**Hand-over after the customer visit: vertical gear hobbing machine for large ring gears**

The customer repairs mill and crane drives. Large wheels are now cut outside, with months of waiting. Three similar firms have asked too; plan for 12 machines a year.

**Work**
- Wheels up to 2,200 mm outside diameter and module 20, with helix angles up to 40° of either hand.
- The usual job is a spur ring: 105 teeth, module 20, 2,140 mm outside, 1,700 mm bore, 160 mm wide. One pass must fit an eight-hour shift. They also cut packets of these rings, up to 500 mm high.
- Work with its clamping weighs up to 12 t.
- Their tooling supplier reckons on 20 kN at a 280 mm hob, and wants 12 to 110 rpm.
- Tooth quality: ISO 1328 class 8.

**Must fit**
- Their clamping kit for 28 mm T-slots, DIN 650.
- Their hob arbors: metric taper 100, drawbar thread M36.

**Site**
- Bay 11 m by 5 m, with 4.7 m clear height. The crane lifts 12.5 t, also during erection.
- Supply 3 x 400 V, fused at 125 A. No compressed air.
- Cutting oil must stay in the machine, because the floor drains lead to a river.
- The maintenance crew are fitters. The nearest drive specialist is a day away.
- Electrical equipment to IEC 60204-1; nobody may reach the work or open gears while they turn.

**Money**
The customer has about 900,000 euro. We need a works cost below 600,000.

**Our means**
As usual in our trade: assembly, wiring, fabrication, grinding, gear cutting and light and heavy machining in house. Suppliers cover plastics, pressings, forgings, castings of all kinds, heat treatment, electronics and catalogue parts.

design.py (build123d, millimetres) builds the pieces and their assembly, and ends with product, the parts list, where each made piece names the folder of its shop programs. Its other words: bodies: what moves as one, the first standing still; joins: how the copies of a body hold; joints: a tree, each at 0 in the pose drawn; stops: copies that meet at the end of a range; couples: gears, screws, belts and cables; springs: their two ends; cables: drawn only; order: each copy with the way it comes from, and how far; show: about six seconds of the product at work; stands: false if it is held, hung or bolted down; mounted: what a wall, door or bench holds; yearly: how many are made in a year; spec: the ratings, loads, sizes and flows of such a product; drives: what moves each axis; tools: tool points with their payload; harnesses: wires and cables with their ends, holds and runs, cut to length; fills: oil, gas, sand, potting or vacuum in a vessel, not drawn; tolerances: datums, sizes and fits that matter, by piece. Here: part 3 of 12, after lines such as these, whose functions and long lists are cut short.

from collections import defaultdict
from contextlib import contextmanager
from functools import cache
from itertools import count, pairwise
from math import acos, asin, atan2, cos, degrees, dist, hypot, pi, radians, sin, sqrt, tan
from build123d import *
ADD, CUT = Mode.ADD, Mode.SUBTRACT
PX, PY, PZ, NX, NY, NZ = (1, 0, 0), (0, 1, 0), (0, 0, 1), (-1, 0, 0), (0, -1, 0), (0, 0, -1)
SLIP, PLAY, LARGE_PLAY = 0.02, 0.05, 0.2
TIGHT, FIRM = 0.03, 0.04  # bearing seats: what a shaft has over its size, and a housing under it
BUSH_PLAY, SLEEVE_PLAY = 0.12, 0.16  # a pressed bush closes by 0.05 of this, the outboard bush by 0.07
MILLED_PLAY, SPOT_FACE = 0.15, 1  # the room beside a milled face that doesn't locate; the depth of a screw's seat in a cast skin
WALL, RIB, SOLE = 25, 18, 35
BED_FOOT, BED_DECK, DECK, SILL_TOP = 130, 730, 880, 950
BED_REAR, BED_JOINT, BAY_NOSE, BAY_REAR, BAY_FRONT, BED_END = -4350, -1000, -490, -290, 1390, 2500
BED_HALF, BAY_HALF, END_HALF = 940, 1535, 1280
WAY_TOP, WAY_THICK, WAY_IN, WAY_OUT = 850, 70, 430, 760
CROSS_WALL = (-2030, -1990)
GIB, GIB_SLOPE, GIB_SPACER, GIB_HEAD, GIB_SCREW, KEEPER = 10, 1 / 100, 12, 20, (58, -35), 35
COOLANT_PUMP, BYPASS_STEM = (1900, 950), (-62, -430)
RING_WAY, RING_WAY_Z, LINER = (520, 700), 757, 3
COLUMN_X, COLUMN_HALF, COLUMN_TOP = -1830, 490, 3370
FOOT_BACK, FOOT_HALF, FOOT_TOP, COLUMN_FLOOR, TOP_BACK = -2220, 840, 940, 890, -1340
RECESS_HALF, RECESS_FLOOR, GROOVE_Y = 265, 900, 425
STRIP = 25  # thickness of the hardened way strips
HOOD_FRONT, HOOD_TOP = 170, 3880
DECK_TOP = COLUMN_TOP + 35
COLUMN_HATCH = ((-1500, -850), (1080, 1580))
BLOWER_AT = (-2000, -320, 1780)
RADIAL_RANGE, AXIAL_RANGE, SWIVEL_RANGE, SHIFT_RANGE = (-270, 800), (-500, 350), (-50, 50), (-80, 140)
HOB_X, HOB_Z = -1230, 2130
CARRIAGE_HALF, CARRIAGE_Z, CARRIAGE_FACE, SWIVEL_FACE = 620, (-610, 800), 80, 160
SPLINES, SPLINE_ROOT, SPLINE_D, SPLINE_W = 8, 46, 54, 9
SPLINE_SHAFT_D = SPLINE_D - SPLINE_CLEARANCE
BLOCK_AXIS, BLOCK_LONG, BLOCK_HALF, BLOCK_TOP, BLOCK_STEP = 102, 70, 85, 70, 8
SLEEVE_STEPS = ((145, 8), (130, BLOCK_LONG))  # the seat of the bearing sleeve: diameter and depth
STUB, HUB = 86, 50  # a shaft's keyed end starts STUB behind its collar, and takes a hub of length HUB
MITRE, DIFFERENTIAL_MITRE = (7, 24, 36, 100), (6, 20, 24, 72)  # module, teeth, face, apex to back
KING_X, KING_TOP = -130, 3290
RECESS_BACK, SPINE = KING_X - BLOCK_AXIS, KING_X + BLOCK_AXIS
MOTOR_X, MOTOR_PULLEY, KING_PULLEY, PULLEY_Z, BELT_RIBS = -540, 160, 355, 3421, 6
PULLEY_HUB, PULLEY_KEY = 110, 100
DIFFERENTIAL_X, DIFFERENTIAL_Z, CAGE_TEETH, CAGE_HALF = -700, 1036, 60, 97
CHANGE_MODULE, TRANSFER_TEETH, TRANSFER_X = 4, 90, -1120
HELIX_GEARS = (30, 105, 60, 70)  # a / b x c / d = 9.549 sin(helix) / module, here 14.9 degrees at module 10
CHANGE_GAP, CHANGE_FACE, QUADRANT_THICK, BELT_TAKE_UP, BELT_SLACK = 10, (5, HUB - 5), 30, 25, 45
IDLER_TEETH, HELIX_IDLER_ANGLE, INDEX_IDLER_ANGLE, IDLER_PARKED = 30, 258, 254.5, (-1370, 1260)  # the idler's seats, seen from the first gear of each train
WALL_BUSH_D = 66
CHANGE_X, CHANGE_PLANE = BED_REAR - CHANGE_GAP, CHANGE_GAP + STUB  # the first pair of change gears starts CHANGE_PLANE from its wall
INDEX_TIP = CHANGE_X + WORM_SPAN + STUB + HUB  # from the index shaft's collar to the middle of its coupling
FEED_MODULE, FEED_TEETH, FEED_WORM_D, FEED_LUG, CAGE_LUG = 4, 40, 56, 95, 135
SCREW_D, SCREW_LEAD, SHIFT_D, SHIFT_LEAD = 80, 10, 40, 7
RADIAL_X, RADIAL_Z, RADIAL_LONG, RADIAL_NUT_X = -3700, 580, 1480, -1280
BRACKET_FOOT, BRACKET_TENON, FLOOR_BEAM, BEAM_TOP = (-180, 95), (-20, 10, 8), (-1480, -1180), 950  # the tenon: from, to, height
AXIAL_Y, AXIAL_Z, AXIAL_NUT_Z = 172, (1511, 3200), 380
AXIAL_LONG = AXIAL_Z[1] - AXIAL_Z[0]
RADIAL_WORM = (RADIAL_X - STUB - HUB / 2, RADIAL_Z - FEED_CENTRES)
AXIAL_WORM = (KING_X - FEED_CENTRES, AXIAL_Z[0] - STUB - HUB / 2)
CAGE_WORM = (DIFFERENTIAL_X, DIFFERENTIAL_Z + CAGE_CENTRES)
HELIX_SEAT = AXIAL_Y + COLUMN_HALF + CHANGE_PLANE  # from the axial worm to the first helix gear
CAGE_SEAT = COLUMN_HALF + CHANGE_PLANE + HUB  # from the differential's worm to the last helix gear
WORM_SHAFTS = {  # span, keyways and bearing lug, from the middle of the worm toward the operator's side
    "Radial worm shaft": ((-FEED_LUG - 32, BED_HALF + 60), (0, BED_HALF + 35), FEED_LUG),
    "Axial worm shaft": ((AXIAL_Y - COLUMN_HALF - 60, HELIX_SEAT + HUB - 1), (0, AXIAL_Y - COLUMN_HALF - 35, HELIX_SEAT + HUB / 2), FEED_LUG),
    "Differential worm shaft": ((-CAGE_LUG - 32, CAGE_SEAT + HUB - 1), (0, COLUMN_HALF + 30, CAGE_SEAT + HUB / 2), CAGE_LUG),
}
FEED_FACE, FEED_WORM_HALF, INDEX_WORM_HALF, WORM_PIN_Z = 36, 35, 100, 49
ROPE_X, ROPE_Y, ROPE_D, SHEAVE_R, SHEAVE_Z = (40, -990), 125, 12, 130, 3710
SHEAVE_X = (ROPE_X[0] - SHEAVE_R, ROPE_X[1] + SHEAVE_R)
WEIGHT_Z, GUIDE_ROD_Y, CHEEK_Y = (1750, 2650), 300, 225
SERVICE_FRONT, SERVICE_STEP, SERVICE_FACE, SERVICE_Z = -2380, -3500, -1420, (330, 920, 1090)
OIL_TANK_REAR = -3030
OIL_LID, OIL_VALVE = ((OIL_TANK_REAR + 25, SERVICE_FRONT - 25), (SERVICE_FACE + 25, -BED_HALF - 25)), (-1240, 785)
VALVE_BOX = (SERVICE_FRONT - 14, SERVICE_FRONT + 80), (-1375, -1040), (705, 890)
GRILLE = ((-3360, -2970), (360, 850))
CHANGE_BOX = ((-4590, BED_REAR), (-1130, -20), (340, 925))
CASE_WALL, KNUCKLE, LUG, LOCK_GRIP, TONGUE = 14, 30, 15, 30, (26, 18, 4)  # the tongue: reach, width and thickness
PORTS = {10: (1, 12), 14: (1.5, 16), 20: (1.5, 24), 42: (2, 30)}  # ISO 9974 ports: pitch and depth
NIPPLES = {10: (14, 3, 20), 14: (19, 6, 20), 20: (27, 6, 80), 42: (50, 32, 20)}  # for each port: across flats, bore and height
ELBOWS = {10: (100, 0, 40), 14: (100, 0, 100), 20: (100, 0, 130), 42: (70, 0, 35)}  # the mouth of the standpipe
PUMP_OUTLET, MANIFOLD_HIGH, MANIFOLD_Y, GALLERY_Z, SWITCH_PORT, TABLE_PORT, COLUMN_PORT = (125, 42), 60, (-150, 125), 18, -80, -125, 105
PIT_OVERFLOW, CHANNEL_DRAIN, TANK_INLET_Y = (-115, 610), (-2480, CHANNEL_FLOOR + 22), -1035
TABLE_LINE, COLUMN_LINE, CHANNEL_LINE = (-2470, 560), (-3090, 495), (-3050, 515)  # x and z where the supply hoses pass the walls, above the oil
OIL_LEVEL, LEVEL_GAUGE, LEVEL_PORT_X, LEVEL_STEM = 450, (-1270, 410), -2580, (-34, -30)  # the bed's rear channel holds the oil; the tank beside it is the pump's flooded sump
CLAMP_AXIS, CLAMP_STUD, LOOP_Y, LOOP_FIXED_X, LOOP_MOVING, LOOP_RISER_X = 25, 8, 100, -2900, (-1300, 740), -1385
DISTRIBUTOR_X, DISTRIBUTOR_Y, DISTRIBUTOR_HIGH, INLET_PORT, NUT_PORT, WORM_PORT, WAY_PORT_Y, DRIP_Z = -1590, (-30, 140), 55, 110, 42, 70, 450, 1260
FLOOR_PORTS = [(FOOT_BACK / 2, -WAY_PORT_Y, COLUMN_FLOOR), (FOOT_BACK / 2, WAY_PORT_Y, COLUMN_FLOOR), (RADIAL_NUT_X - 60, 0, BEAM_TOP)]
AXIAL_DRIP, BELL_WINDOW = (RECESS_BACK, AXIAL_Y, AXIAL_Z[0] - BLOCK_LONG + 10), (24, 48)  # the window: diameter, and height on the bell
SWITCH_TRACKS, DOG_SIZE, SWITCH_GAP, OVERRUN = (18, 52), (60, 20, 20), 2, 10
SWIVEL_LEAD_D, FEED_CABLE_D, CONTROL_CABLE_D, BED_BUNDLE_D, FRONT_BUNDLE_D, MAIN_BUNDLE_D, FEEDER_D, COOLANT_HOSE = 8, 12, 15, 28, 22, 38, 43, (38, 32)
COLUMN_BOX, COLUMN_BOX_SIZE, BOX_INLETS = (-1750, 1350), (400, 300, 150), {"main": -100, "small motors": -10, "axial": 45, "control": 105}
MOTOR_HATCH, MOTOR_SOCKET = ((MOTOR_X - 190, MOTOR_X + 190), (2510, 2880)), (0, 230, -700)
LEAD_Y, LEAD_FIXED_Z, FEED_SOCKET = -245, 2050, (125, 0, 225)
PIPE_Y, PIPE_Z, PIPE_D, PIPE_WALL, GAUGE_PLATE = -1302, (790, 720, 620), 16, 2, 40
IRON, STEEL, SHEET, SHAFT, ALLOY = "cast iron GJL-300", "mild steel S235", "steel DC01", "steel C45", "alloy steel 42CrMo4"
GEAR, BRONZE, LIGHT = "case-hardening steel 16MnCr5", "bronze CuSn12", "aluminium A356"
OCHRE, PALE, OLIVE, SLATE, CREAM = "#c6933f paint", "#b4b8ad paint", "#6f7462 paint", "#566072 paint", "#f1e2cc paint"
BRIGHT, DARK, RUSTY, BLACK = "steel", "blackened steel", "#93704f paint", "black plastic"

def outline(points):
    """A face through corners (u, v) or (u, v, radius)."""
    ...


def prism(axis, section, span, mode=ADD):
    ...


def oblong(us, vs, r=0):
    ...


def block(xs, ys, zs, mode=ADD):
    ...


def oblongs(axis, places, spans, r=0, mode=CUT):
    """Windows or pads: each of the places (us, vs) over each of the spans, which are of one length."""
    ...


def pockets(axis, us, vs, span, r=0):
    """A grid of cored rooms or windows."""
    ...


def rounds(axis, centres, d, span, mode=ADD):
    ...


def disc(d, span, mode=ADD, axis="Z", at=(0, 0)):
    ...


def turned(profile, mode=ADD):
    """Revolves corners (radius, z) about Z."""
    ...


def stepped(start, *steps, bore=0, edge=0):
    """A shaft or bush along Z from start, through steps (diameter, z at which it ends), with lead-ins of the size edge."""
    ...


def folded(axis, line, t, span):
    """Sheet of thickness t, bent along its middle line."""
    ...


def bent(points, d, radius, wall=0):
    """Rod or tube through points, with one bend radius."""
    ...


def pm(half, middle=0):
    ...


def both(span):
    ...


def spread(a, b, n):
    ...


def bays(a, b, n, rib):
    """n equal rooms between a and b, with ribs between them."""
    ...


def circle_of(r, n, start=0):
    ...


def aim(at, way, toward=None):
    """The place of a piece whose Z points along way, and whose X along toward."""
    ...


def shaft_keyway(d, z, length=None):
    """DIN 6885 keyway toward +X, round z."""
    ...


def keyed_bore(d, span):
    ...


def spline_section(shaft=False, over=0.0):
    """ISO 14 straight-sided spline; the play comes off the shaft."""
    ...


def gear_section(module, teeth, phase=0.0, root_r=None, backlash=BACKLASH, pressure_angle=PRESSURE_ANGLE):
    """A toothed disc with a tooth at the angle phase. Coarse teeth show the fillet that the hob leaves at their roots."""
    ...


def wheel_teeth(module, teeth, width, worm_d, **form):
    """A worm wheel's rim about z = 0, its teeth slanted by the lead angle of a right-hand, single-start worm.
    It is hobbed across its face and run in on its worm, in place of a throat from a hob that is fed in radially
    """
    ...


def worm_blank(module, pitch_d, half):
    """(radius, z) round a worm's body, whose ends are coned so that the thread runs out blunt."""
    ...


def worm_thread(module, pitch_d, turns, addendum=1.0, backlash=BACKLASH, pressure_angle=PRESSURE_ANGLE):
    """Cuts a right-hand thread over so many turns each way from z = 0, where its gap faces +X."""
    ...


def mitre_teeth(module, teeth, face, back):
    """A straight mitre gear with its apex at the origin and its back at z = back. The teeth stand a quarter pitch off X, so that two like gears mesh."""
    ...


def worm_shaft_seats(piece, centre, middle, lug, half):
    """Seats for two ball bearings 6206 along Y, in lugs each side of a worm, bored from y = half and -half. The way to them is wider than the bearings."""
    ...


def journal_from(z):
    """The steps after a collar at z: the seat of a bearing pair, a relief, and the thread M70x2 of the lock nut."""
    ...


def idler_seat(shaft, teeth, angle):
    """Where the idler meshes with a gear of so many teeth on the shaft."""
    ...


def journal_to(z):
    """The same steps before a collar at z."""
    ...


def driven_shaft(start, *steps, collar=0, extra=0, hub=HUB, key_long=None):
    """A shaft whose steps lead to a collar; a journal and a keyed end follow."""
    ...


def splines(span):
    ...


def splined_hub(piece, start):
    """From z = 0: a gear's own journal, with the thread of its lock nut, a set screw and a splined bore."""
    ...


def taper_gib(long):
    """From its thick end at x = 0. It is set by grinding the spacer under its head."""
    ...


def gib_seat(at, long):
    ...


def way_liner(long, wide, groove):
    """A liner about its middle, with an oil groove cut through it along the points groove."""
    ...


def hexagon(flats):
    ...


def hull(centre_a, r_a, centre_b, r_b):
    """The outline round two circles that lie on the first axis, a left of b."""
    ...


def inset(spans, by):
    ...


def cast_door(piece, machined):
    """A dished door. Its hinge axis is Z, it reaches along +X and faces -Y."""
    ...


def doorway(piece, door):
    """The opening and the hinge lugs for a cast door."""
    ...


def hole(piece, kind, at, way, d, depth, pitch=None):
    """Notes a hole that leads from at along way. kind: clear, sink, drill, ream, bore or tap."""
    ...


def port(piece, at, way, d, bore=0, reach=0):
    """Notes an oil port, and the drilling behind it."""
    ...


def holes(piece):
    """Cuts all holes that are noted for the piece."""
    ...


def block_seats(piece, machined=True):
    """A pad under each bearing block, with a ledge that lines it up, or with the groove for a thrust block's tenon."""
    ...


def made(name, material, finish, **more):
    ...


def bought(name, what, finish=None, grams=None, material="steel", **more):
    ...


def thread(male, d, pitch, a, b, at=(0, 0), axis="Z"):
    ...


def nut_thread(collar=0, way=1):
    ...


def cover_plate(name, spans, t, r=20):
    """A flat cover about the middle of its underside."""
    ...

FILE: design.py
@made("Mitre gear", GEAR, BRIGHT, threads=[nut_thread()])
def make_mitre_gear():
    with BuildPart() as toothed:
        mitre_teeth(*MITRE)
    with BuildPart() as p:
        add(Pos(0, 0, -BLOCK_AXIS) * toothed.part)
        splined_hub("Mitre gear", -BLOCK_AXIS)
    return p.part


@made("Transfer gear", GEAR, BRIGHT, threads=[nut_thread()])
def make_transfer_gear():
    with BuildPart() as p:
        prism("Z", gear_section(CHANGE_MODULE, TRANSFER_TEETH), (-42, -2))
        splined_hub("Transfer gear", -42)
    return p.part


SPLINE_NECK = (SPLINE_SHAFT_D, -75), (45, -15), (80, 0)  # the spline, the run-out of its cutter, and the collar


@made("King shaft", ALLOY, BRIGHT, threads=[nut_thread()])
def make_king_shaft():
    tip = DIFFERENTIAL_Z + 65 - KING_TOP
    with BuildPart() as p:
        driven_shaft(tip, *SPLINE_NECK, extra=PULLEY_Z - KING_TOP - STUB, hub=PULLEY_HUB, key_long=PULLEY_KEY)
        splines((tip, SPLINE_NECK[0][1]))
        holes("King shaft")
    return p.part


@made("Bed shaft", ALLOY, BRIGHT, threads=[nut_thread()])
def make_bed_shaft():
    tip = CHANGE_X - CROSS_WALL[1]
    with BuildPart() as p:
        driven_shaft(tip, (40 - BUSH_PLAY, tip + 45), *SPLINE_NECK)
        splines((tip + 45, SPLINE_NECK[0][1]))
        holes("Bed shaft")
    return p.part


@made("Bed shaft bush", BRONZE, "bronze")
def make_bed_shaft_bush():
    with BuildPart() as p:
        stepped(0, (55.06, 40), bore=40, edge=1)
        hole("Bed shaft bush", "drill", (0, 27.6, 20), NY, 6, 9)
        holes("Bed shaft bush")
    return p.part


@made("Swivel shaft", ALLOY, BRIGHT)
def make_swivel_shaft():
    with BuildPart() as p:
        stepped(-25, (SPLINE_SHAFT_D, 235), edge=2)
        splines((-25, 235))
    return p.part


@made("Differential shaft", ALLOY, BRIGHT)
def make_differential_shaft():
    with BuildPart() as p:
        stepped(50, (SPLINE_SHAFT_D, 460), edge=2)
        splines((50, 460))
    return p.part


@made("Sun gear", GEAR, BRIGHT)
def make_sun_gear():
    with BuildPart() as p:
        mitre_teeth(*DIFFERENTIAL_MITRE)
        disc(80 - PLAY, (72, 80))
        prism("Z", spline_section(), (0, 80), CUT)
    return p.part


@made("Planet gear", GEAR, BRIGHT)
def make_planet_gear():
    with BuildPart() as p:
        mitre_teeth(*DIFFERENTIAL_MITRE)
        disc(60, (72, 80))
        disc(50, (0, 80), CUT)
    return p.part


@made("Planet bush", BRONZE, "bronze")
def make_planet_bush():
    with BuildPart() as p:
        stepped(50, (50.06, 80), bore=40, edge=1)
    return p.part


@made("Sun bush", BRONZE, "bronze")
def make_sun_bush():
    with BuildPart() as p:
        stepped(73, (92.08, 84), bore=SPLINE_D + 2, edge=1)
        disc(80, (73, 80 + PLAY), CUT)
    return p.part


@made("Planet pin", GEAR, BRIGHT)
def make_planet_pin():
    with BuildPart() as p:
        stepped(-102, (40 - BUSH_PLAY, 102), edge=5.5)
    return p.part


@made("Differential wheel", BRONZE, "bronze")
def make_differential_wheel():
    with BuildPart() as p:
        wheel_teeth(FEED_MODULE, CAGE_TEETH, 40, FEED_WORM_D)
        prism("Z", oblong(pm(80 + PLAY), pm(70), 20), pm(20), CUT)
        prism("Z", oblong(pm(102 + PLAY), pm(20), 5.5), pm(20), CUT)
        holes("Differential wheel")
    return p.part


@made("Differential bell", SHAFT, DARK, threads=[nut_thread(CAGE_HALF)])
def make_differential_bell():
    with BuildPart() as p:
        stepped(20, (224, 84), (184, CAGE_HALF - 5), (80, CAGE_HALF), *journal_from(CAGE_HALF), bore=SPLINE_D + 2, edge=1)
        disc(184, (20, 73), CUT)
        disc(92, (73, 84), CUT)
        for x, y in circle_of(1, 4):  # the drip pipe's oil falls through these on the suns and planets
            hole("Differential bell", "drill", (112 * x, 112 * y, BELL_WINDOW[1]), (-x, -y, 0), BELL_WINDOW[0], 22)
        holes("Differential bell")
    return p.part


@made("Differential lock", SHAFT, DARK)
def make_differential_lock():
    """Holds the differential's worm shaft in place of the helix change gears while spur gears are cut."""
    with BuildPart() as p:
        stepped(0, (120, 12), (55, 50), edge=1)
        keyed_bore(30, (0, 50))
        holes("Differential lock")
    return p.part


def change_gear(teeth, bore=50):
    prism("Z", gear_section(CHANGE_MODULE, teeth), CHANGE_FACE)
    stepped(0, (85, HUB), edge=1)
    keyed_bore(bore, (0, HUB))


@made("Change gear 60", SHAFT, BRIGHT)
def make_change_gear_60():
    with BuildPart() as p:
        change_gear(60)
    return p.part


@made("Change gear 70", SHAFT, BRIGHT)
def make_change_gear_70():
    with BuildPart() as p:
        change_gear(70)
    return p.part


@made("Change gear 105", SHAFT, BRIGHT)
def make_change_gear_105():
    with BuildPart() as p:
        change_gear(105)
    return p.part


@made("Helix gear 30", SHAFT, BRIGHT)
def make_helix_gear_30():
    with BuildPart() as p:
        change_gear(30, bore=30)
    return p.part


@made("Helix gear 70", SHAFT, BRIGHT)
def make_helix_gear_70():
    with BuildPart() as p:
        change_gear(70, bore=30)
    return p.part


@made("Idler gear", BRONZE, "bronze")
def make_idler_gear():
    """Between the first two change gears it reverses a train: the helix train for the other hand of helix, the index train for a left-hand hob"""
    with BuildPart() as p:
        prism("Z", gear_section(CHANGE_MODULE, IDLER_TEETH), CHANGE_FACE)
        stepped(0, (85, HUB), edge=1)
        disc(30, (0, HUB), CUT)
    return p.part


IDLER_GROOVE = CHANGE_PLANE + HUB + LARGE_PLAY


@made("Idler stud", GEAR, BRIGHT, threads=[thread(True, 24, 3, -29, -6)])
def make_idler_stud():
    with BuildPart() as p:
        stepped(-29, (24, -6), (19.5, 0), (64, CHANGE_PLANE), (30 - PLAY, IDLER_GROOVE + 6), edge=1)
        turned(oblong((14.3, 16), (IDLER_GROOVE, IDLER_GROOVE + 1.6)), CUT)
        for ys in both((27.5, 35)):
            block(pm(35), ys, (15, 45), CUT)
    return p.part


@made("Gear peg", SHAFT, DARK, threads=[thread(True, 16, 2, -20, -2)])
def make_gear_peg():
    """Holds the last helix gear while the differential is locked."""
    with BuildPart() as p:
        stepped(-20, (16, -2), (13, 2), (30 - LARGE_PLAY, HUB), (60, HUB + 20), edge=1)
    return p.part


@made("Quadrant", STEEL, DARK)
def make_quadrant():
    """It slides along its two screws, and the stud across it, until both pairs of gears mesh."""
    with BuildPart() as p:
        prism("Z", oblong(pm(170), pm(72), 20), (0, QUADRANT_THICK))
        pockets("Z", both((55, 155)), [pm(8.75)], (0, QUADRANT_THICK), 8.7)
        prism("Z", oblong(pm(12.5), pm(56), 12.4), (0, QUADRANT_THICK), CUT)
        block(pm(22.5), pm(72), (0, 17), CUT)
    return p.part


@made("Quadrant nut", SHAFT, DARK, threads=[thread(False, 24, 3, 1, 17)])
def make_quadrant_nut():
    with BuildPart() as p:
        prism("Z", oblong(pm(22), pm(22), 3), (1, 17))
        hole("Quadrant nut", "tap", (0, 0, 17), NZ, 24, 16)
        holes("Quadrant nut")
    return p.part


STUD_NIPPLE = (32, 0, 52)


@made("Change stud", GEAR, BRIGHT, threads=[thread(True, 24, 3, -29, -6)])
def make_change_stud():
    shoulder = CHANGE_PLANE - QUADRANT_THICK
    with BuildPart() as p:
        stepped(-29, (24, -6), (19.5, 0), (64, shoulder - PLAY), (30 - PLAY, shoulder + 2 * HUB + PLAY), edge=1)
        for ys in both((27.5, 35)):
            block(pm(35), ys, (15, 45), CUT)
        # grease goes from the nipple up the middle, which the end screw shuts, and out under the sleeve
        port("Change stud", STUD_NIPPLE, NX, 10, 5, STUD_NIPPLE[0])
        hole("Change stud", "drill", (0, 0, shoulder + 2 * HUB + PLAY), NZ, 8, shoulder + 2 * HUB + 4 - STUD_NIPPLE[2])
        hole("Change stud", "drill", (15, 0, shoulder + HUB), NX, 4, 15)
        holes("Change stud")
    return p.part


@made("Change sleeve", BRONZE, "bronze")
def make_change_sleeve():
    with BuildPart() as p:
        stepped(0, (50 - SLIP, 2 * HUB), bore=30, edge=1)
        for z in (HUB / 2, 1.5 * HUB):
            shaft_keyway(50, z)
    return p.part


@made("Index shaft", SHAFT, BRIGHT, threads=[nut_thread()])
def make_index_shaft():
    with BuildPart() as p:
        driven_shaft(INDEX_TIP + 1, (50 - SLIP, INDEX_TIP + HUB), (70 - PLAY, -15), (80, 0), extra=HUB)
        shaft_keyway(50, INDEX_TIP + HUB / 2)
        holes("Index shaft")
    return p.part


@made("Index coupling", SHAFT, DARK)
def make_index_coupling():
    with BuildPart() as p:
        stepped(-HUB, (82, HUB), bore=50, edge=1)
        keyed_bore(50, pm(HUB))
    return p.part


@made("Feed worm", GEAR, BRIGHT)
def make_feed_worm(machined=True):
    with BuildPart() as p:
        stepped(-60, (45, 60), edge=1)
        turned(worm_blank(FEED_MODULE, FEED_WORM_D, FEED_WORM_HALF))
        keyed_bore(30, pm(60))
        if machined:
            hole("Feed worm", "ream", (22.5, 0, WORM_PIN_Z), NX, 6, 45)
            holes("Feed worm")
            worm_thread(FEED_MODULE, FEED_WORM_D, 4)
    return p.part


@made("Feed wheel", BRONZE, "bronze")
def make_feed_wheel():
    with BuildPart() as p:
        wheel_teeth(FEED_MODULE, FEED_TEETH, FEED_FACE, FEED_WORM_D)
        stepped(-HUB / 2, (85, HUB / 2), edge=1)
        keyed_bore(50, pm(HUB / 2))
    return p.part


def worm_shaft(piece, *more_grooves):
    (start, end), keys, lug = WORM_SHAFTS[piece]
    stepped(start, (30, end), edge=1)
    for span in (*both((lug + 26, lug + 27.6)), *more_grooves):  # grooves for circlips DIN 471
        turned(oblong((14.3, 16), span), CUT)
    for z in keys:
        shaft_keyway(30, z)
    hole(piece, "ream", (15, 0, WORM_PIN_Z), NX, 6, 30)
    holes(piece)


@bought("Circlip", "circlip DIN 471 30x1.5", DARK, None, "spring steel", flexible=True)
def make_circlip():
    with BuildPart() as p:
        stepped(0, (36, 1.5), bore=28.6)
        block((0, 20), pm(1.5), (0, 1.5), CUT)
    return p.part


@bought("Worm pin", "spring pin ISO 8752 6x45", DARK, None, "spring steel")
def make_worm_pin():
    with BuildPart() as p:
        stepped(-22.5, (6.08, 22.5), bore=3.6, edge=0.5)
    return p.part


@made("Wall bush", BRONZE, "bronze")
def make_wall_bush():
    with BuildPart() as p:
        stepped(-40, (WALL_BUSH_D + 0.06, 0), bore=30 + BUSH_PLAY, edge=1)
    return p.part


@made("Radial worm shaft", SHAFT, BRIGHT)
def make_radial_worm_shaft():
    with BuildPart() as p:
        worm_shaft("Radial worm shaft")
    return p.part


@made("Axial worm shaft", SHAFT, BRIGHT)
def make_axial_worm_shaft():
    with BuildPart() as p:
        worm_shaft("Axial worm shaft", (HELIX_SEAT - 1.6, HELIX_SEAT))
    return p.part


@made("Differential worm shaft", SHAFT, BRIGHT)
def make_differential_worm_shaft():
    with BuildPart() as p:
        hole("Differential worm shaft", "tap", (0, 0, CAGE_SEAT + HUB - 1), NZ, 12, 28)  # for the last helix gear's end washer
        worm_shaft("Differential worm shaft", (CAGE_SEAT - 1.6, CAGE_SEAT))
    return p.part


@made("Radial screw", ALLOY, BRIGHT, threads=[nut_thread(), thread(True, SCREW_D, SCREW_LEAD, -RADIAL_LONG, -40)])
def make_radial_screw():
    with BuildPart() as p:
        driven_shaft(-RADIAL_LONG, (SCREW_D, 0))  # Tr80x10, ISO 2904
        holes("Radial screw")
    return p.part


@made("Axial screw", ALLOY, BRIGHT, threads=[nut_thread(), nut_thread(-AXIAL_LONG, -1), thread(True, SCREW_D, SCREW_LEAD, 40 - AXIAL_LONG, 0)])
def make_axial_screw():
    with BuildPart() as p:
        driven_shaft(-AXIAL_LONG - STUB, *journal_to(-AXIAL_LONG), (SCREW_D, 0))  # Tr80x10, ISO 2904
        holes("Axial screw")
    return p.part


@made("Feed nut", BRONZE, "bronze", threads=[thread(False, SCREW_D, SCREW_LEAD, -120, 25)])
def make_feed_nut():
    with BuildPart() as p:
        stepped(-120, (110 - PLAY, 0), (160, 25), edge=1)
        disc(SCREW_D, (-120, 25), CUT)
        hole("Feed nut", "drill", (0, 55, -60), NY, 6, 20)
        holes("Feed nut")
    return p.part


@made("End stop", SHAFT, DARK)
def make_end_stop():
    """The slide meets its face x = 0."""
    with BuildPart() as p:
        block((0, 30), pm(22), (0, 40))
        holes("End stop")
    return p.part


@made("Radial nut bracket", IRON, OLIVE)
def make_radial_nut_bracket(machined=True):
    """The front of its tenon takes the feed's thrust into the beam in the column's floor."""
    top, (rear, front) = WAY_TOP - RADIAL_Z, BRACKET_FOOT
    with BuildPart() as p:
        prism("Y", [(-120, -85), (-3, -85), (-3, 100), (front, top - 50), (front, top), (rear, top), (rear, top - 50), (-120, 70)], pm(75))
        disc(164, (-3, 0), axis="X")
        prism("X", [(-75, -85, 30), (75, -85, 30), (75, top), (-75, top)], BRACKET_FOOT, Mode.INTERSECT)
        block((BRACKET_TENON[0] + MILLED_PLAY, BRACKET_TENON[1]), pm(75), (top, top + BRACKET_TENON[2]))
        oblongs("Y", [((-110, -35), (100, top - 50))], both((25, 75)), 20)
        disc(100, (-120, 0), CUT, "X")
        if machined:
            hole("Radial nut bracket", "bore", (0, 0, 0), NX, 110, 120)
            hole("Radial nut bracket", "drill", (-60, 0, top), NZ, 8, top - 50)
            holes("Radial nut bracket")
    return p.part


@bought("Limit switch", "inductive limit switch with two tracks, 24 V 0.2 A, socket M12", "#3a3631 paint", 700, "aluminium")
def make_limit_switch():
    """It senses toward +X."""
    with BuildPart() as p:
        prism("Z", oblong((-110, 0), pm(30), 5), (0, 70))
        disc(12, (-122, -110), axis="X", at=(0, 35))
        holes("Limit switch")
    return p.part


@made("Trip dog", STEEL, DARK)
def make_trip_dog():
    long, wide, high = DOG_SIZE
    with BuildPart() as p:
        block(pm(long / 2), pm(wide / 2), (0, high))
        holes("Trip dog")
    return p.part


@bought("Radial scale", "magnetic scale tape 1200 x 10, self-adhesive, with steel cover", BRIGHT, 120)
def make_radial_scale():
    with BuildPart() as p:
        block(pm(600), pm(5), (0, 2))
    return p.part


@bought("Scale head", "reading head for magnetic scale, 5 um, 24 V 1 W, socket M12", "aluminium", 250, "aluminium")
def make_scale_head():
    with BuildPart() as p:
        prism("Z", oblong((-120, 0), pm(18), 3), (0, 28))
        disc(12, (-132, -120), axis="X", at=(0, 14))
        holes("Scale head")
    return p.part


FEED_MOTOR = "servo motor 400 V 4 kW, 0.1 to 3000 rpm, 20 N m, with one-cable absolute encoder, brake and hollow shaft 30"


@bought("Feed motor", FEED_MOTOR, SLATE, 39000)
def make_feed_motor():
    with BuildPart() as p:
        prism("Z", oblong(pm(95), pm(95), 15), (0, 16))
        stepped(16, (170, 330), (150, 400))
        block((70, 125), pm(50), (170, 280))
        disc(50.1, (0, 90), CUT)
        holes("Feed motor")
    return p.part


@bought("Feed motor shaft", FEED_MOTOR, BRIGHT, 1000)
def make_feed_motor_shaft():
    with BuildPart() as p:
        disc(50, (2, 90 - PLAY))
        keyed_bore(30, (2, 60))
    return p.part


# ---- service housing and change gear box

@made("Oil tank", IRON, OCHRE)
def make_oil_tank(machined=True):
    plan = ((OIL_TANK_REAR, SERVICE_FRONT), (SERVICE_FACE, -BED_HALF))
    with BuildPart() as p:
        prism("Z", [(plan[0][0], SERVICE_FACE, 40), (SERVICE_FRONT, SERVICE_FACE, 40), (SERVICE_FRONT, -BED_HALF), (plan[0][0], -BED_HALF)], (BED_FOOT, SERVICE_Z[0] - 6))
        prism("Z", oblong(*inset(plan, 15), 25), (BED_FOOT + 15, SERVICE_Z[0] - 26), CUT)
        prism("Z", oblong(*inset(OIL_LID, 30), 25), (BED_FOOT + 15, SERVICE_Z[0]), CUT)
        if machined:
            holes("Oil tank")
    return p.part


@made("Oil tank lid", STEEL, OCHRE)
def make_oil_tank_lid():
    with BuildPart() as p:
        cover_plate("Oil tank lid", OIL_LID, 12)
        disc(150, (0, 12), CUT)
    return p.part


def immersed_pump(name, deep, high, bore):
    stepped(-deep, (140, 60 - deep), (70, 0), (220, 14), (120, 70), (165, high - 50), (150, high))
    block((60, 125), pm(45), (high - 180, high - 80))
    disc(max(40, bore + 22), (0, PUMP_OUTLET[0]), axis="Y", at=(0, PUMP_OUTLET[1]))
    disc(bore, (70, PUMP_OUTLET[0]), CUT, "Y", (0, PUMP_OUTLET[1]))
    holes(name)


@bought("Oil pump", "immersed gear pump unit 400 V 1.5 kW, 20 l/min at 25 bar, with relief valve", SLATE, 28000)
def make_oil_pump():
    with BuildPart() as p:
        immersed_pump("Oil pump", 170, 380, 12)
    return p.part


@made("Oil manifold", STEEL, DARK)
def make_oil_manifold():
    """It lies against the pump's outlet. The oil rises to the filter's rim, and comes down its middle into the gallery."""
    top, inlet = MANIFOLD_HIGH, (50, 0, PUMP_OUTLET[1])
    with BuildPart() as p:
        block(pm(50), MANIFOLD_Y, (0, top))
        hole("Oil manifold", "sink", inlet, NX, 28, 2.3)
        hole("Oil manifold", "drill", inlet, NX, 12, 27)
        hole("Oil manifold", "drill", (30, 0, top), NZ, 10, top - PUMP_OUTLET[1])
        port("Oil manifold", (0, MANIFOLD_Y[1], GALLERY_Z), NY, 10, 8.5, MANIFOLD_Y[1] - TABLE_PORT + 8)
        for y, d, bore in ((0, 20, 8), (SWITCH_PORT, 14, 4), (TABLE_PORT, 14, 8), (COLUMN_PORT, 14, 8)):
            port("Oil manifold", (0, y, top), NZ, d, bore, top - GALLERY_Z)
        holes("Oil manifold")
    return p.part


@bought("Outlet ring", "ORING 22x3", "black rubber", None, "rubber NBR")
def make_outlet_ring():
    with BuildPart() as p:
        Torus(12.5, 1.5)
    return p.part


@bought("Oil filter", "spin-on oil filter 10 um, 35 bar, spigot M20x1.5", "#2f4f8a paint", 1100, threads=[thread(True, 20, 1.5, 0, -14)])
def make_oil_filter():
    with BuildPart() as p:
        turned([(6, -14), (10, -14), (10, 0), (22, 0), (22, 6), (38, 6), (38, 0), (48, 0), (48, 200, 15), (0, 200), (0, 198), (46, 198, 13), (46, 10), (6, 10)])
        rounds("Z", circle_of(30, 6), 10, (6, 10), CUT)
    return p.part


@bought("Pressure switch", "oil pressure switch 5 to 40 bar, 24 V 2 A, M14x1.5, socket M12", "zinc steel", 150, threads=[thread(True, 14, 1.5, 0, -10)])
def make_pressure_switch():
    with BuildPart() as p:
        stepped(-10, (14, 0), (26, 60), (12, 72))
        prism("Z", hexagon(27), (0, 14))
    return p.part


@cache
def make_hose_nipple(d):
    flats, bore, high = NIPPLES[d]
    with BuildPart() as p:
        stepped(-PORTS[d][1] / 2, (d, high))
        prism("Z", hexagon(flats), (0, 8))
        disc(bore, pm(high), CUT)
    return p.part


@cache
def make_hose_elbow(d):
    (flats, bore, _), (long, _, high), stud = NIPPLES[d], ELBOWS[d], PORTS[d][1] / 2
    with BuildPart() as p:
        top = high + max(8, bore / 2 + 4)
        stepped(-stud, (d, 0), (d + 4, top))
        prism("Z", hexagon(flats - 1), (top, top + 5))
        disc(bore + 5, (0, long), axis="X", at=(0, high))
        disc(bore + 1, (-stud, high + 4), CUT)
        disc(bore, (0, long), CUT, "X", (0, high))
    return p.part


@cache
def make_line_clamp(d):
    with BuildPart() as p:
        stepped(-CLAMP_STUD, (8, 0), (13, CLAMP_AXIS))
        disc(d + 6, pm(10), axis="X", at=(0, CLAMP_AXIS))
        block(pm(10), pm(d / 2 + 12), pm(3, CLAMP_AXIS))
        disc(d, pm(10), CUT, "X", (0, CLAMP_AXIS))
    return p.part


@made("Distributor", STEEL, DARK)
def make_distributor():
    """Metering units feed the bed ways, the radial nut and the axial worm, so that the pump's pressure can't lift the column; a jet feeds the drip pipe."""
    (near, far), top = DISTRIBUTOR_Y, DISTRIBUTOR_HIGH
    with BuildPart() as p:
        block((-40, 25), DISTRIBUTOR_Y, (0, top))
        port("Distributor", (0, near, GALLERY_Z), PY, 10, 8, far - near)
        port("Distributor", (0, far, GALLERY_Z), NY, 10)
        port("Distributor", (0, INLET_PORT, top), NZ, 14, 6, top - GALLERY_Z)
        port("Distributor", (0, 0, top), NZ, 20, 1, top - GALLERY_Z)
        port("Distributor", (0, NUT_PORT, top), NZ, 10, 5, top - GALLERY_Z)
        port("Distributor", (25, WORM_PORT, GALLERY_Z), NX, 10, 5, 25)
        holes("Distributor")
    return p.part


DRIP_PIPE = [(0, 0, COLUMN_FLOOR + DISTRIBUTOR_HIGH + 10), (0, 0, DRIP_Z), (DIFFERENTIAL_X - 10 - DISTRIBUTOR_X, 0, DRIP_Z)], PIPE_D, 50, PIPE_WALL
DRIP_HOLES, DRIP_HOLE_D = [x - DISTRIBUTOR_X for x in (TRANSFER_X - 22, DIFFERENTIAL_X - BELL_WINDOW[1])], 3


@made("Drip pipe", STEEL, "zinc steel")
def make_drip_pipe():
    """It drips on the transfer gears and into the differential's bell, and ends over the differential's worm."""
    with BuildPart() as p:
        bent(*DRIP_PIPE)
        rounds("Z", [(x, 0) for x in DRIP_HOLES], DRIP_HOLE_D, (DRIP_Z - PIPE_D, DRIP_Z), CUT)
    return p.part


@bought("Filler plug", "vented filler plug M20x1.5", "brass", 60, "brass", threads=[thread(True, 20, 1.5, 0, -12)])
def make_filler_plug():
    with BuildPart() as p:
        disc(20, (-12, 0))
        prism("Z", hexagon(27), (0, 10))
    return p.part


@bought("Coolant pump", "immersed coolant pump 400 V 1.5 kW, 200 l/min at 2 bar, with a bypass stem", SLATE, 36000)
def make_coolant_pump():
    with BuildPart() as p:
        immersed_pump("Coolant pump", 650, 380, COOLANT_HOSE[1])
        disc(16, (BYPASS_STEM[0], 0), axis="Y", at=(0, BYPASS_STEM[1]))
    return p.part

@made("Service housing", IRON, OCHRE)
def make_service_housing(machined=True):
    low, middle, high = SERVICE_Z
    side = lambda t, floor: [(BED_REAR + t, floor), (SERVICE_FRONT - t, floor), (SERVICE_FRONT - t, middle - t), (SERVICE_STEP - t, middle - t), (SERVICE_STEP - t, high - t), (BED_REAR + t, high - t)]
    with BuildPart() as p:
        prism("Y", side(0, low), (SERVICE_FACE, -BED_HALF))
        fillet([e for e in p.edges() if e.center().Z > low and e.center().Y < -BED_HALF], 25)
        block(*VALVE_BOX)
        block([x - 14 for x in VALVE_BOX[0]], *inset(VALVE_BOX[1:], 14), CUT)
        prism("Y", side(14, low), (SERVICE_FACE + 14, -BED_HALF - 14), CUT)
        prism("Y", oblong(*inset(GRILLE, 35), 15), (SERVICE_FACE, SERVICE_FACE + 14), CUT)
        block(pm(135, RADIAL_WORM[0]), (-BED_HALF - 14, -BED_HALF), (low, RADIAL_WORM[1] + 140), CUT)
        block((SERVICE_FRONT - 2, SERVICE_FRONT), pm(2, -1175), (low, 680), CUT)
        rounds("Y", [TABLE_LINE, COLUMN_LINE], 60, (-BED_HALF - 14, -BED_HALF), CUT)
        prism("Y", oblong(pm(30, CHANNEL_DRAIN[0]), (low - 30, CHANNEL_DRAIN[1] + 30), 25), (-BED_HALF - 14, -BED_HALF), CUT)
        hole("Service housing", "tap", (VALVE_BOX[0][1], *OIL_VALVE), NX, 20, 14, 1.5)
        doorway("Service housing", "Service door")
        if machined:
            holes("Service housing")
    return p.part


@made("Grille", LIGHT, OCHRE)
def make_grille(machined=True):
    wide, high = (b - a for a, b in GRILLE)
    with BuildPart() as p:
        prism("Z", oblong(pm(wide / 2), pm(high / 2), 20), (0, 12))
        for v in spread(50 - high / 2, high / 2 - 50, 13):
            prism("X", [(v - 5, 0), (v + 12, 0), (v + 5, 7), (v + 5, 12), (v - 12, 12), (v - 5, 5)], pm(wide / 2 - 35), CUT)
        if machined:
            holes("Grille")
    return p.part


@made("Service door", LIGHT, OCHRE)
def make_service_door(machined=True):
    with BuildPart() as p:
        cast_door("Service door", machined)
    return p.part


@made("Change gear box", IRON, OCHRE)
def make_change_gear_box(machined=True):
    xs, *face = CHANGE_BOX
    with BuildPart() as p:
        prism("X", oblong(*face, 30), xs)
        prism("X", oblong(*inset(face, 14), 16), (xs[0] + 14, xs[1] - 14), CUT)
        prism("X", oblong((-BED_HALF - 10, face[0][1] - 60), inset(face, 55)[1], 20), (xs[1] - 14, xs[1]), CUT)
        doorway("Change gear box", "Change gear door")
        if machined:
            holes("Change gear box")
    return p.part


@made("Change gear door", LIGHT, OCHRE)
def make_change_gear_door(machined=True):
    with BuildPart() as p:
        cast_door("Change gear door", machined)
    return p.part


DOOR_LOCK = "quarter-turn door lock M20x1.5 with square key socket and tongue"


@bought("Door lock", DOOR_LOCK, "chrome", 40, threads=[thread(True, 20, 1.5, 0, -8)])
def make_door_lock():
    """It is screwed in from the door's inside, which is +Z."""
    with BuildPart() as p:
        stepped(-10, (20, 0), (26, 8), bore=14.1)
    return p.part


@bought("Lock tongue", DOOR_LOCK, "zinc steel", 60)
def make_lock_tongue():
    reach, wide, thick = TONGUE
    with BuildPart() as p:
        block(pm(3.5), pm(3.5), (-9, -2))
        stepped(-2, (14, 8 + PLAY), (wide - 1, LOCK_GRIP + PLAY))
        prism("Z", oblong((-wide / 2, reach), pm(wide / 2), 8), (LOCK_GRIP + PLAY, LOCK_GRIP + thick))
    return p.part


@bought("Door lock nut", "thin nut M20x1.5", "chrome", threads=[thread(False, 20, 1.5, 0, 6)])
def make_door_lock_nut():
    with BuildPart() as p:
        prism("Z", hexagon(27), (0, 6))
        disc(20, (0, 6), CUT)
    return p.part


@bought("Chart holder", "holder for set-up charts 130 x 45, two holes 6.6", BLACK, 90, "bakelite")
def make_chart_holder():
    with BuildPart() as p:
        prism("Z", oblong(pm(65), pm(22.5), 8), (0, 32))
        block(pm(38), (-22.5, 10), (0, 22), CUT)
        holes("Chart holder")
    return p.part


def oil_window(name):
    prism("Z", oblong(pm(55), pm(70), 10), (0, 12))
    prism("Z", oblong(pm(22), pm(45), 20), (6, 12), CUT)
    holes(name)


@bought("Sight glass", "oil sight glass 110 x 140, with gasket", "#8a7a5c paint", 450, "aluminium")
def make_sight_glass():
    with BuildPart() as p:
        oil_window("Sight glass")
    return p.part


@bought("Level gauge", "vented oil level gauge 110 x 140, with a hose stem", "#8a7a5c paint", 470, "aluminium")
def make_level_gauge():
    with BuildPart() as p:
        oil_window("Level gauge")
        disc(8, (LEVEL_STEM[1], 0), at=(0, LEVEL_STEM[0]))
    return p.part


# ---- column

def column_back(z):
    """Where the column's sloping back lies at the height z."""
    return FOOT_BACK + 20 + (TOP_BACK - FOOT_BACK - 20) * (z - FOOT_TOP) / (COLUMN_TOP - FOOT_TOP)


COLUMN_GIB, CARRIAGE_GIB = Pos(FOOT_BACK, WAY_OUT, WAY_TOP), aim((0, COLUMN_HALF, CARRIAGE_Z[1]), PX, NZ)
CARRIAGE_LONG, WAY_MIDDLE = CARRIAGE_Z[1] - CARRIAGE_Z[0], (COLUMN_HALF + RECESS_HALF) / 2
TENON_GROOVE = oblong([RADIAL_NUT_X + x for x in BRACKET_TENON[:2]], pm(90), 10)


@made("Column", IRON, OCHRE)
def make_column(machined=True):
    lip, inner, front, rim = WAY_OUT + PLAY, COLUMN_HALF - WALL, RECESS_BACK - WALL, COLUMN_TOP - 50
    foot = [(lip, WAY_TOP), (lip, WAY_TOP - WAY_THICK - PLAY), (FOOT_HALF, WAY_TOP - WAY_THICK - PLAY), (FOOT_HALF, FOOT_TOP, 10), (lip - 10, FOOT_TOP), (COLUMN_HALF, 1000)]
    with BuildPart() as p:
        prism("X", foot + [(-y, *rest) for y, *rest in foot[::-1]], (FOOT_BACK, 0))
        pockets("Z", [(FOOT_BACK, 0)], both((WAY_IN, lip)), (WAY_TOP, WAY_TOP + LINER))
        block((-50, 0), pm(FOOT_HALF - 10), (FOOT_TOP, 1000))
        prism("Y", [(-STRIP, FOOT_TOP), (-STRIP, COLUMN_TOP), (TOP_BACK, COLUMN_TOP), (column_back(FOOT_TOP), FOOT_TOP)], pm(COLUMN_HALF))
        block((RECESS_BACK, 0), pm(RECESS_HALF), (RECESS_FLOOR, COLUMN_TOP), CUT)
        for s in (-1, 1):  # the grooves behind the ways, whose ends stop the carriage
            prism("Z", [(-WAY_THICK, s * COLUMN_HALF), (-WAY_THICK, s * GROOVE_Y), (-120, s * GROOVE_Y), (-138, s * COLUMN_HALF)], (HOB_Z + CARRIAGE_Z[0] + AXIAL_RANGE[0], COLUMN_TOP), CUT)
        # the cored inside, with ring ribs between its storeys
        storeys = [(COLUMN_FLOOR, 1620), *bays(1620 + RIB, rim, 4, RIB)]
        for low, high in storeys:
            prism("Y", [(front, low), (front, high), (column_back(high) + WALL + 2, high), (column_back(max(low, FOOT_TOP)) + WALL + 2, low)], pm(inner), CUT)
        for ys, x in (((RECESS_HALF + WALL, inner), -165), ((RECESS_HALF + WALL, GROOVE_Y - 35), -75)):
            pockets("X", both(ys), [(FOOT_TOP, storeys[0][1]), *storeys[1:]], (front, x), 20)
        prism("Y", [(front - 50, 1600), (front - 50, COLUMN_TOP), (TOP_BACK + 110, COLUMN_TOP), (column_back(1600) + 110, 1600)], pm(inner - 60), CUT)
        oblongs("Y", [inset(spans, 40) for spans in (COLUMN_HATCH, MOTOR_HATCH)], [(inner, COLUMN_HALF)], 40)
        prism("X", oblong((-RECESS_HALF, 70 - RECESS_HALF), pm(70, LEAD_FIXED_Z + 200), 30), (front, RECESS_BACK), CUT)
        # seats of the differential, the transfer gears, the worms and the guide rods
        disc(180, (RECESS_BACK - BLOCK_LONG, RECESS_BACK), axis="X", at=(0, DIFFERENTIAL_Z))
        for x in (DIFFERENTIAL_X + CAGE_HALF, DIFFERENTIAL_X - CAGE_HALF - BLOCK_LONG, TRANSFER_X):
            block((x, x + BLOCK_LONG), pm(BLOCK_HALF + 15), (COLUMN_FLOOR, DIFFERENTIAL_Z - BLOCK_AXIS))
        block((TRANSFER_X - 55, TRANSFER_X), (-400, 205), (WAY_TOP, COLUMN_FLOOR), CUT)
        for ys in both((CAGE_LUG, CAGE_LUG + 30)):
            block(pm(50, CAGE_WORM[0]), ys, (COLUMN_FLOOR, CAGE_WORM[1] + 45))
        block((AXIAL_WORM[0] - 48, AXIAL_WORM[0] + 44), pm(inner), pm(48, AXIAL_WORM[1]))
        block(pm(50, AXIAL_WORM[0]), pm(FEED_LUG, AXIAL_Y), pm(50, AXIAL_WORM[1]), CUT)
        for s in (-1, 1):  # windows for the circlip pliers
            block(pm(50, AXIAL_WORM[0]), pm(35, AXIAL_Y + s * (FEED_LUG + 65)), pm(50, AXIAL_WORM[1]), CUT)
        block(FLOOR_BEAM, pm(inner), (COLUMN_FLOOR, BEAM_TOP))  # takes the radial nut's moment to both side walls
        idler_seats = [idler_seat(AXIAL_WORM, HELIX_GEARS[0], HELIX_IDLER_ANGLE), IDLER_PARKED]
        rounds("Y", idler_seats, 60, (-inner, 40 - COLUMN_HALF))
        disc(410, (rim, COLUMN_TOP), CUT, at=(MOTOR_X + BELT_SLACK, 0))  # room for the motor's flange while the belt goes on
        rods = [(ROPE_X[1], y) for y in pm(GUIDE_ROD_Y)]
        rounds("Z", rods, 80, (COLUMN_FLOOR, COLUMN_FLOOR + 40))
        # a dam keeps the foot mitres dipped in the oil that runs down the recess; the rest drains to the bed
        block((-60, -42), pm(RECESS_HALF), (RECESS_FLOOR, RECESS_FLOOR + 70))
        disc(30, (front, RECESS_BACK), CUT, "X", (-200, RECESS_FLOOR + 75))
        disc(40, (WAY_TOP, BEAM_TOP), CUT, at=(LOOP_RISER_X, LOOP_Y))
        oblongs("Y", [(pm(110, COLUMN_BOX[0]), pm(30, COLUMN_BOX[1] + 50))], [(inner, COLUMN_HALF)], 25)  # behind the terminal box
        # the blower's pad, and the hole for the lifting bar
        x, y, z = BLOWER_AT
        prism("Y", [(x, z - 150), (x, z + 150), (column_back(z + 150) + 10, z + 150), (column_back(z - 150) + 10, z - 150)], pm(150, y))
        disc(200, (x, column_back(z + 100) + 40), CUT, "X", (y, z))
        disc(70, pm(COLUMN_HALF), CUT, "Y", (-530, COLUMN_TOP - 95))
        for ys in both((COLUMN_HALF - 15, COLUMN_HALF)):  # sockets for the hooks that turn it upright
            disc(60, ys, CUT, "Y", (-2060, 1050))
        block_seats("Column", machined)
        if machined:
            gib_seat(COLUMN_GIB, -FOOT_BACK)
            for d, depth in SLEEVE_STEPS:
                hole("Column", "bore", (RECESS_BACK, 0, DIFFERENTIAL_Z), NX, d, depth)
            worm_shaft_seats("Column", CAGE_WORM, 0, CAGE_LUG, COLUMN_HALF)
            worm_shaft_seats("Column", AXIAL_WORM, AXIAL_Y, FEED_LUG, COLUMN_HALF)
            for at in rods:
                hole("Column", "bore", (*at, COLUMN_FLOOR + 40), NZ, 40, 40)
            for x, y, z in FLOOR_PORTS:
                hole("Column", "tap", (x, y, z + WAY_TOP - COLUMN_FLOOR), PZ, 10, COLUMN_FLOOR - WAY_TOP, 1)
            hole("Column", "sink", (*FLOOR_PORTS[2][:2], WAY_TOP), PZ, 20, BEAM_TOP - COLUMN_FLOOR)
            prism("Z", TENON_GROOVE, (WAY_TOP, WAY_TOP + BRACKET_TENON[2] + 1), CUT)
            for x, z in idler_seats:
                hole("Column", "tap", (x, -COLUMN_HALF, z), PY, 24, 40)
            # the axial worm's oil comes through the thrust block's pad, and drips from a recess under the block
            hole("Column", "tap", AXIAL_DRIP, NX, 10, 40, 1)
            hole("Column", "sink", AXIAL_DRIP, NX, 24, 4)
            holes("Column")
    return p.part


@made("Way strip", GEAR, BRIGHT)
def make_way_strip():
    """The hardened face of a vertical way, bonded and screwed to the column."""
    with BuildPart() as p:
        block((-STRIP, 0), pm((COLUMN_HALF - RECESS_HALF) / 2), (1000, COLUMN_TOP))
        hole("Way strip", "tap", (-STRIP / 2, 0, COLUMN_TOP), NZ, 12, 28)  # for an eye bolt
        holes("Way strip")
    return p.part


@made("Column gib", IRON, BRIGHT)
def make_column_gib():
    with BuildPart() as p:
        taper_gib(-FOOT_BACK)
        holes("Column gib")
    return p.part


@made("Gib spacer", SHAFT, BRIGHT)
def make_gib_spacer():
    with BuildPart() as p:
        stepped(0, (28, GIB_SPACER), bore=13.5, edge=0.5)
    return p.part


@made("Column liner", "PTFE slideway liner", "#3f6b62 plastic")
def make_column_liner():
    side = (WAY_IN + WAY_OUT) / 2 - WAY_PORT_Y
    with BuildPart() as p:
        way_liner(-FOOT_BACK, WAY_OUT - WAY_IN, [(x, side if k % 2 else -side) for k, x in enumerate(spread(-1000, 1000, 5))])
    return p.part


@made("Column keeper", SHAFT, DARK)
def make_column_keeper():
    with BuildPart() as p:
        block(pm(-FOOT_BACK / 2), (-50, FOOT_HALF - WAY_OUT), (-KEEPER, 0))
        holes("Column keeper")
    return p.part


def wiper(name, wide):
    prism("X", [(0, 0), (35, 0), (35, 8), (8, 8), (0, 14)], pm(wide / 2))
    holes(name)


@bought("Way wiper", "way wiper 330 x 35, polyurethane lip in a steel holder", "black rubber", 300)
def make_way_wiper():
    with BuildPart() as p:
        wiper("Way wiper", WAY_OUT - WAY_IN)
    return p.part


@bought("Carriage wiper", "way wiper 225 x 35, polyurethane lip in a steel holder", "black rubber", 200)
def make_carriage_wiper():
    with BuildPart() as p:
        wiper("Carriage wiper", COLUMN_HALF - RECESS_HALF)
    return p.part


@made("Chip apron", STEEL, "#3b3d48 paint")
def make_chip_apron():
    with BuildPart() as p:
        folded("Y", [(2, 945), (2, 996), (420, 975), (420, 945)], 4, pm(FOOT_HALF))
        holes("Chip apron")
    return p.part


@made("Tail cover", STEEL, "#3b3d48 paint")
def make_tail_cover():
    with BuildPart() as p:
        folded("Y", [(-2, 995), (-2, 950), (-340, 935)], 4, pm(FOOT_HALF - 60))
        holes("Tail cover")
    return p.part


@made("Column hatch", STEEL, OCHRE)
def make_column_hatch():
    with BuildPart() as p:
        cover_plate("Column hatch", COLUMN_HATCH, 5, 40)
    return p.part


@made("Motor hatch", STEEL, OCHRE)
def make_motor_hatch():
    with BuildPart() as p:
        cover_plate("Motor hatch", MOTOR_HATCH, 5, 40)
    return p.part


@made("Bearing cover", SHEET, CREAM)
def make_bearing_cover():
    with BuildPart() as p:
        folded("Z", [(1, -145), (1, -104), (186, -104), (186, RECESS_HALF - 3)], 2, (-220, -5))
        holes("Bearing cover")
    return p.part


@bought("Way bellows", "flat way bellows 520 x 34, coated fabric, 110 to 1000 long, with hook-and-loop ends", "#7485a3 plastic", 2500, "rubber")
def make_way_bellows():
    folds = spread(0, HOB_Z + CARRIAGE_Z[0] - RECESS_FLOOR, 33)
    with BuildPart() as p:
        prism("Y", [(-30 * (k % 2), z) for k, z in enumerate(folds)] + [(-30 * (k % 2) - 4, z) for k, z in enumerate(folds)][::-1], pm(RECESS_HALF - 5))
    return p.part


MOTOR_SCREWS, TENSION_POST_X = circle_of(175, 4, 45), MOTOR_X - 205
DECK_SLOTS = [oblong((MOTOR_X + x - 8.75 - BELT_TAKE_UP, MOTOR_X + x + 8.75 + BELT_SLACK), pm(8.75, y), 8.7) for x, y in MOTOR_SCREWS]
DECK_WINDOW = oblong((MOTOR_X - 150 - BELT_TAKE_UP, MOTOR_X + 150 + BELT_SLACK), pm(150), 149.9)


@made("Drive deck", STEEL, OLIVE)
def make_drive_deck(machined=True):
    """The motor slides in it: inward to put the belt on, outward to tighten it."""
    with BuildPart() as p:
        prism("Z", oblong((TOP_BACK + 40, RECESS_BACK - 8), pm(COLUMN_HALF - 28), 30), (COLUMN_TOP, DECK_TOP))
        rounds("Z", [(ROPE_X[1], y) for y in pm(ROPE_Y)], 60, (COLUMN_TOP, DECK_TOP), CUT)
        if machined:
            for opening in (DECK_WINDOW, *DECK_SLOTS):
                prism("Z", opening, (COLUMN_TOP, DECK_TOP), CUT)
            hole("Drive deck", "ream", (TENSION_POST_X, 0, DECK_TOP), NZ, 25, DECK_TOP - COLUMN_TOP)
            holes("Drive deck")
    return p.part


@made("Tension bar", STEEL, DARK)
def make_tension_bar():
    with BuildPart() as p:
        block(pm(25), pm(150), (0, 25))
        holes("Tension bar")
    return p.part


@made("Tension post", SHAFT, DARK)
def make_tension_post():
    with BuildPart() as p:
        stepped(-32, (25.05, 0), (40, 28), edge=1)
        holes("Tension post")
    return p.part


MAIN_MOTOR = "DC motor 440 V 37 kW, 90 to 1100 rpm, 400 N m, flange 400, with tachometer, built-on fan and spring-set brake 400 N m"


@bought("Main motor", MAIN_MOTOR, SLATE, 410000)
def make_main_motor():
    with BuildPart() as p:
        stepped(-1010, (300, -800), (370, -80), (300, -20), (400, 0), (299.9, 5))
        block(pm(100), (170, 290), (-700, -450))
        disc(60.1, (-60, 5), CUT)
        holes("Main motor")
    return p.part


@bought("Main motor shaft", MAIN_MOTOR, BRIGHT, 3000)
def make_main_motor_shaft():
    shoulder = PULLEY_Z - COLUMN_TOP
    with BuildPart() as p:
        stepped(PLAY - 60, (60, shoulder), (50, shoulder + PULLEY_HUB - 1))
        shaft_keyway(50, shoulder + PULLEY_HUB / 2, PULLEY_KEY)
        holes("Main motor shaft")
    return p.part


def belt_grooves(depth):
    """(height over the datum line, z) along SPB grooves, down to depth under that line."""
    half = lambda h: 7 + h * tan(radians(19))
    return [(h, 12.5 + 19 * k + s * half(h)) for k in range(BELT_RIBS) for h, s in ((3.5, -1), (-depth, -1), (-depth, 1), (3.5, 1))]


def pulley(d):
    wide = 6 + 19 * BELT_RIBS
    turned([(0, 0), (d / 2 + 3.5, 0), *((d / 2 + h, z) for h, z in belt_grooves(14)), (d / 2 + 3.5, wide), (d / 2 - 30, wide), (d / 2 - 30, PULLEY_HUB), (0, PULLEY_HUB)])
    keyed_bore(50, (0, PULLEY_HUB))


@made("Motor pulley", IRON, DARK)
def make_motor_pulley():
    with BuildPart() as p:
        pulley(MOTOR_PULLEY)
    return p.part


@made("King pulley", IRON, DARK)
def make_king_pulley():
    with BuildPart() as p:
        pulley(KING_PULLEY)
    return p.part


@bought("Drive belt", f"banded V-belt {BELT_RIBS} x XPB 1650", "black rubber", 2100, "rubber")
def make_drive_belt():
    ribs = belt_grooves(9.5)
    section = outline([(KING_PULLEY / 2 + h, z) for h, z in [(7, ribs[0][1]), *ribs, (7, ribs[-1][1])]])
    with BuildPart() as p:
        sweep(Plane.XZ * section, hull(MOTOR_X - KING_X, MOTOR_PULLEY / 2, 0, KING_PULLEY / 2).outer_wire())
    return p.part


@made("Sheave cheek", STEEL, OLIVE)
def make_sheave_cheek(machined=True):
    with BuildPart() as p:
        prism("Y", oblong((SHEAVE_X[1] - 110, SHEAVE_X[0] + 90), (DECK_TOP, HOOD_TOP - 12), 10), pm(20))
        prism("Y", oblong((SHEAVE_X[1] + 120, SHEAVE_X[0] - 200), (DECK_TOP + 100, HOOD_TOP - 110), 50), pm(20), CUT)
        if machined:
            for x in SHEAVE_X:
                hole("Sheave cheek", "bore", (x, -20, SHEAVE_Z), PY, 50, 40)
            holes("Sheave cheek")
    return p.part


@made("Sheave", IRON, DARK)
def make_sheave():
    half = [(60, ROPE_Y - 22, 10), (SHEAVE_R + 10, ROPE_Y - 22), (SHEAVE_R + 10, ROPE_Y + 22), (45 - FIRM / 2, ROPE_Y + 22), (45 - FIRM / 2, ROPE_Y + 2), (40, ROPE_Y + 2)]
    with BuildPart() as p:
        turned(half + [(r, -z, *rest) for r, z, *rest in half[::-1]])
        for z in pm(ROPE_Y):
            turned(oblong((SHEAVE_R - ROPE_D / 2, SHEAVE_R + 30), pm(ROPE_D / 2 + 1, z), ROPE_D / 2 + 0.5), CUT)
    return p.part
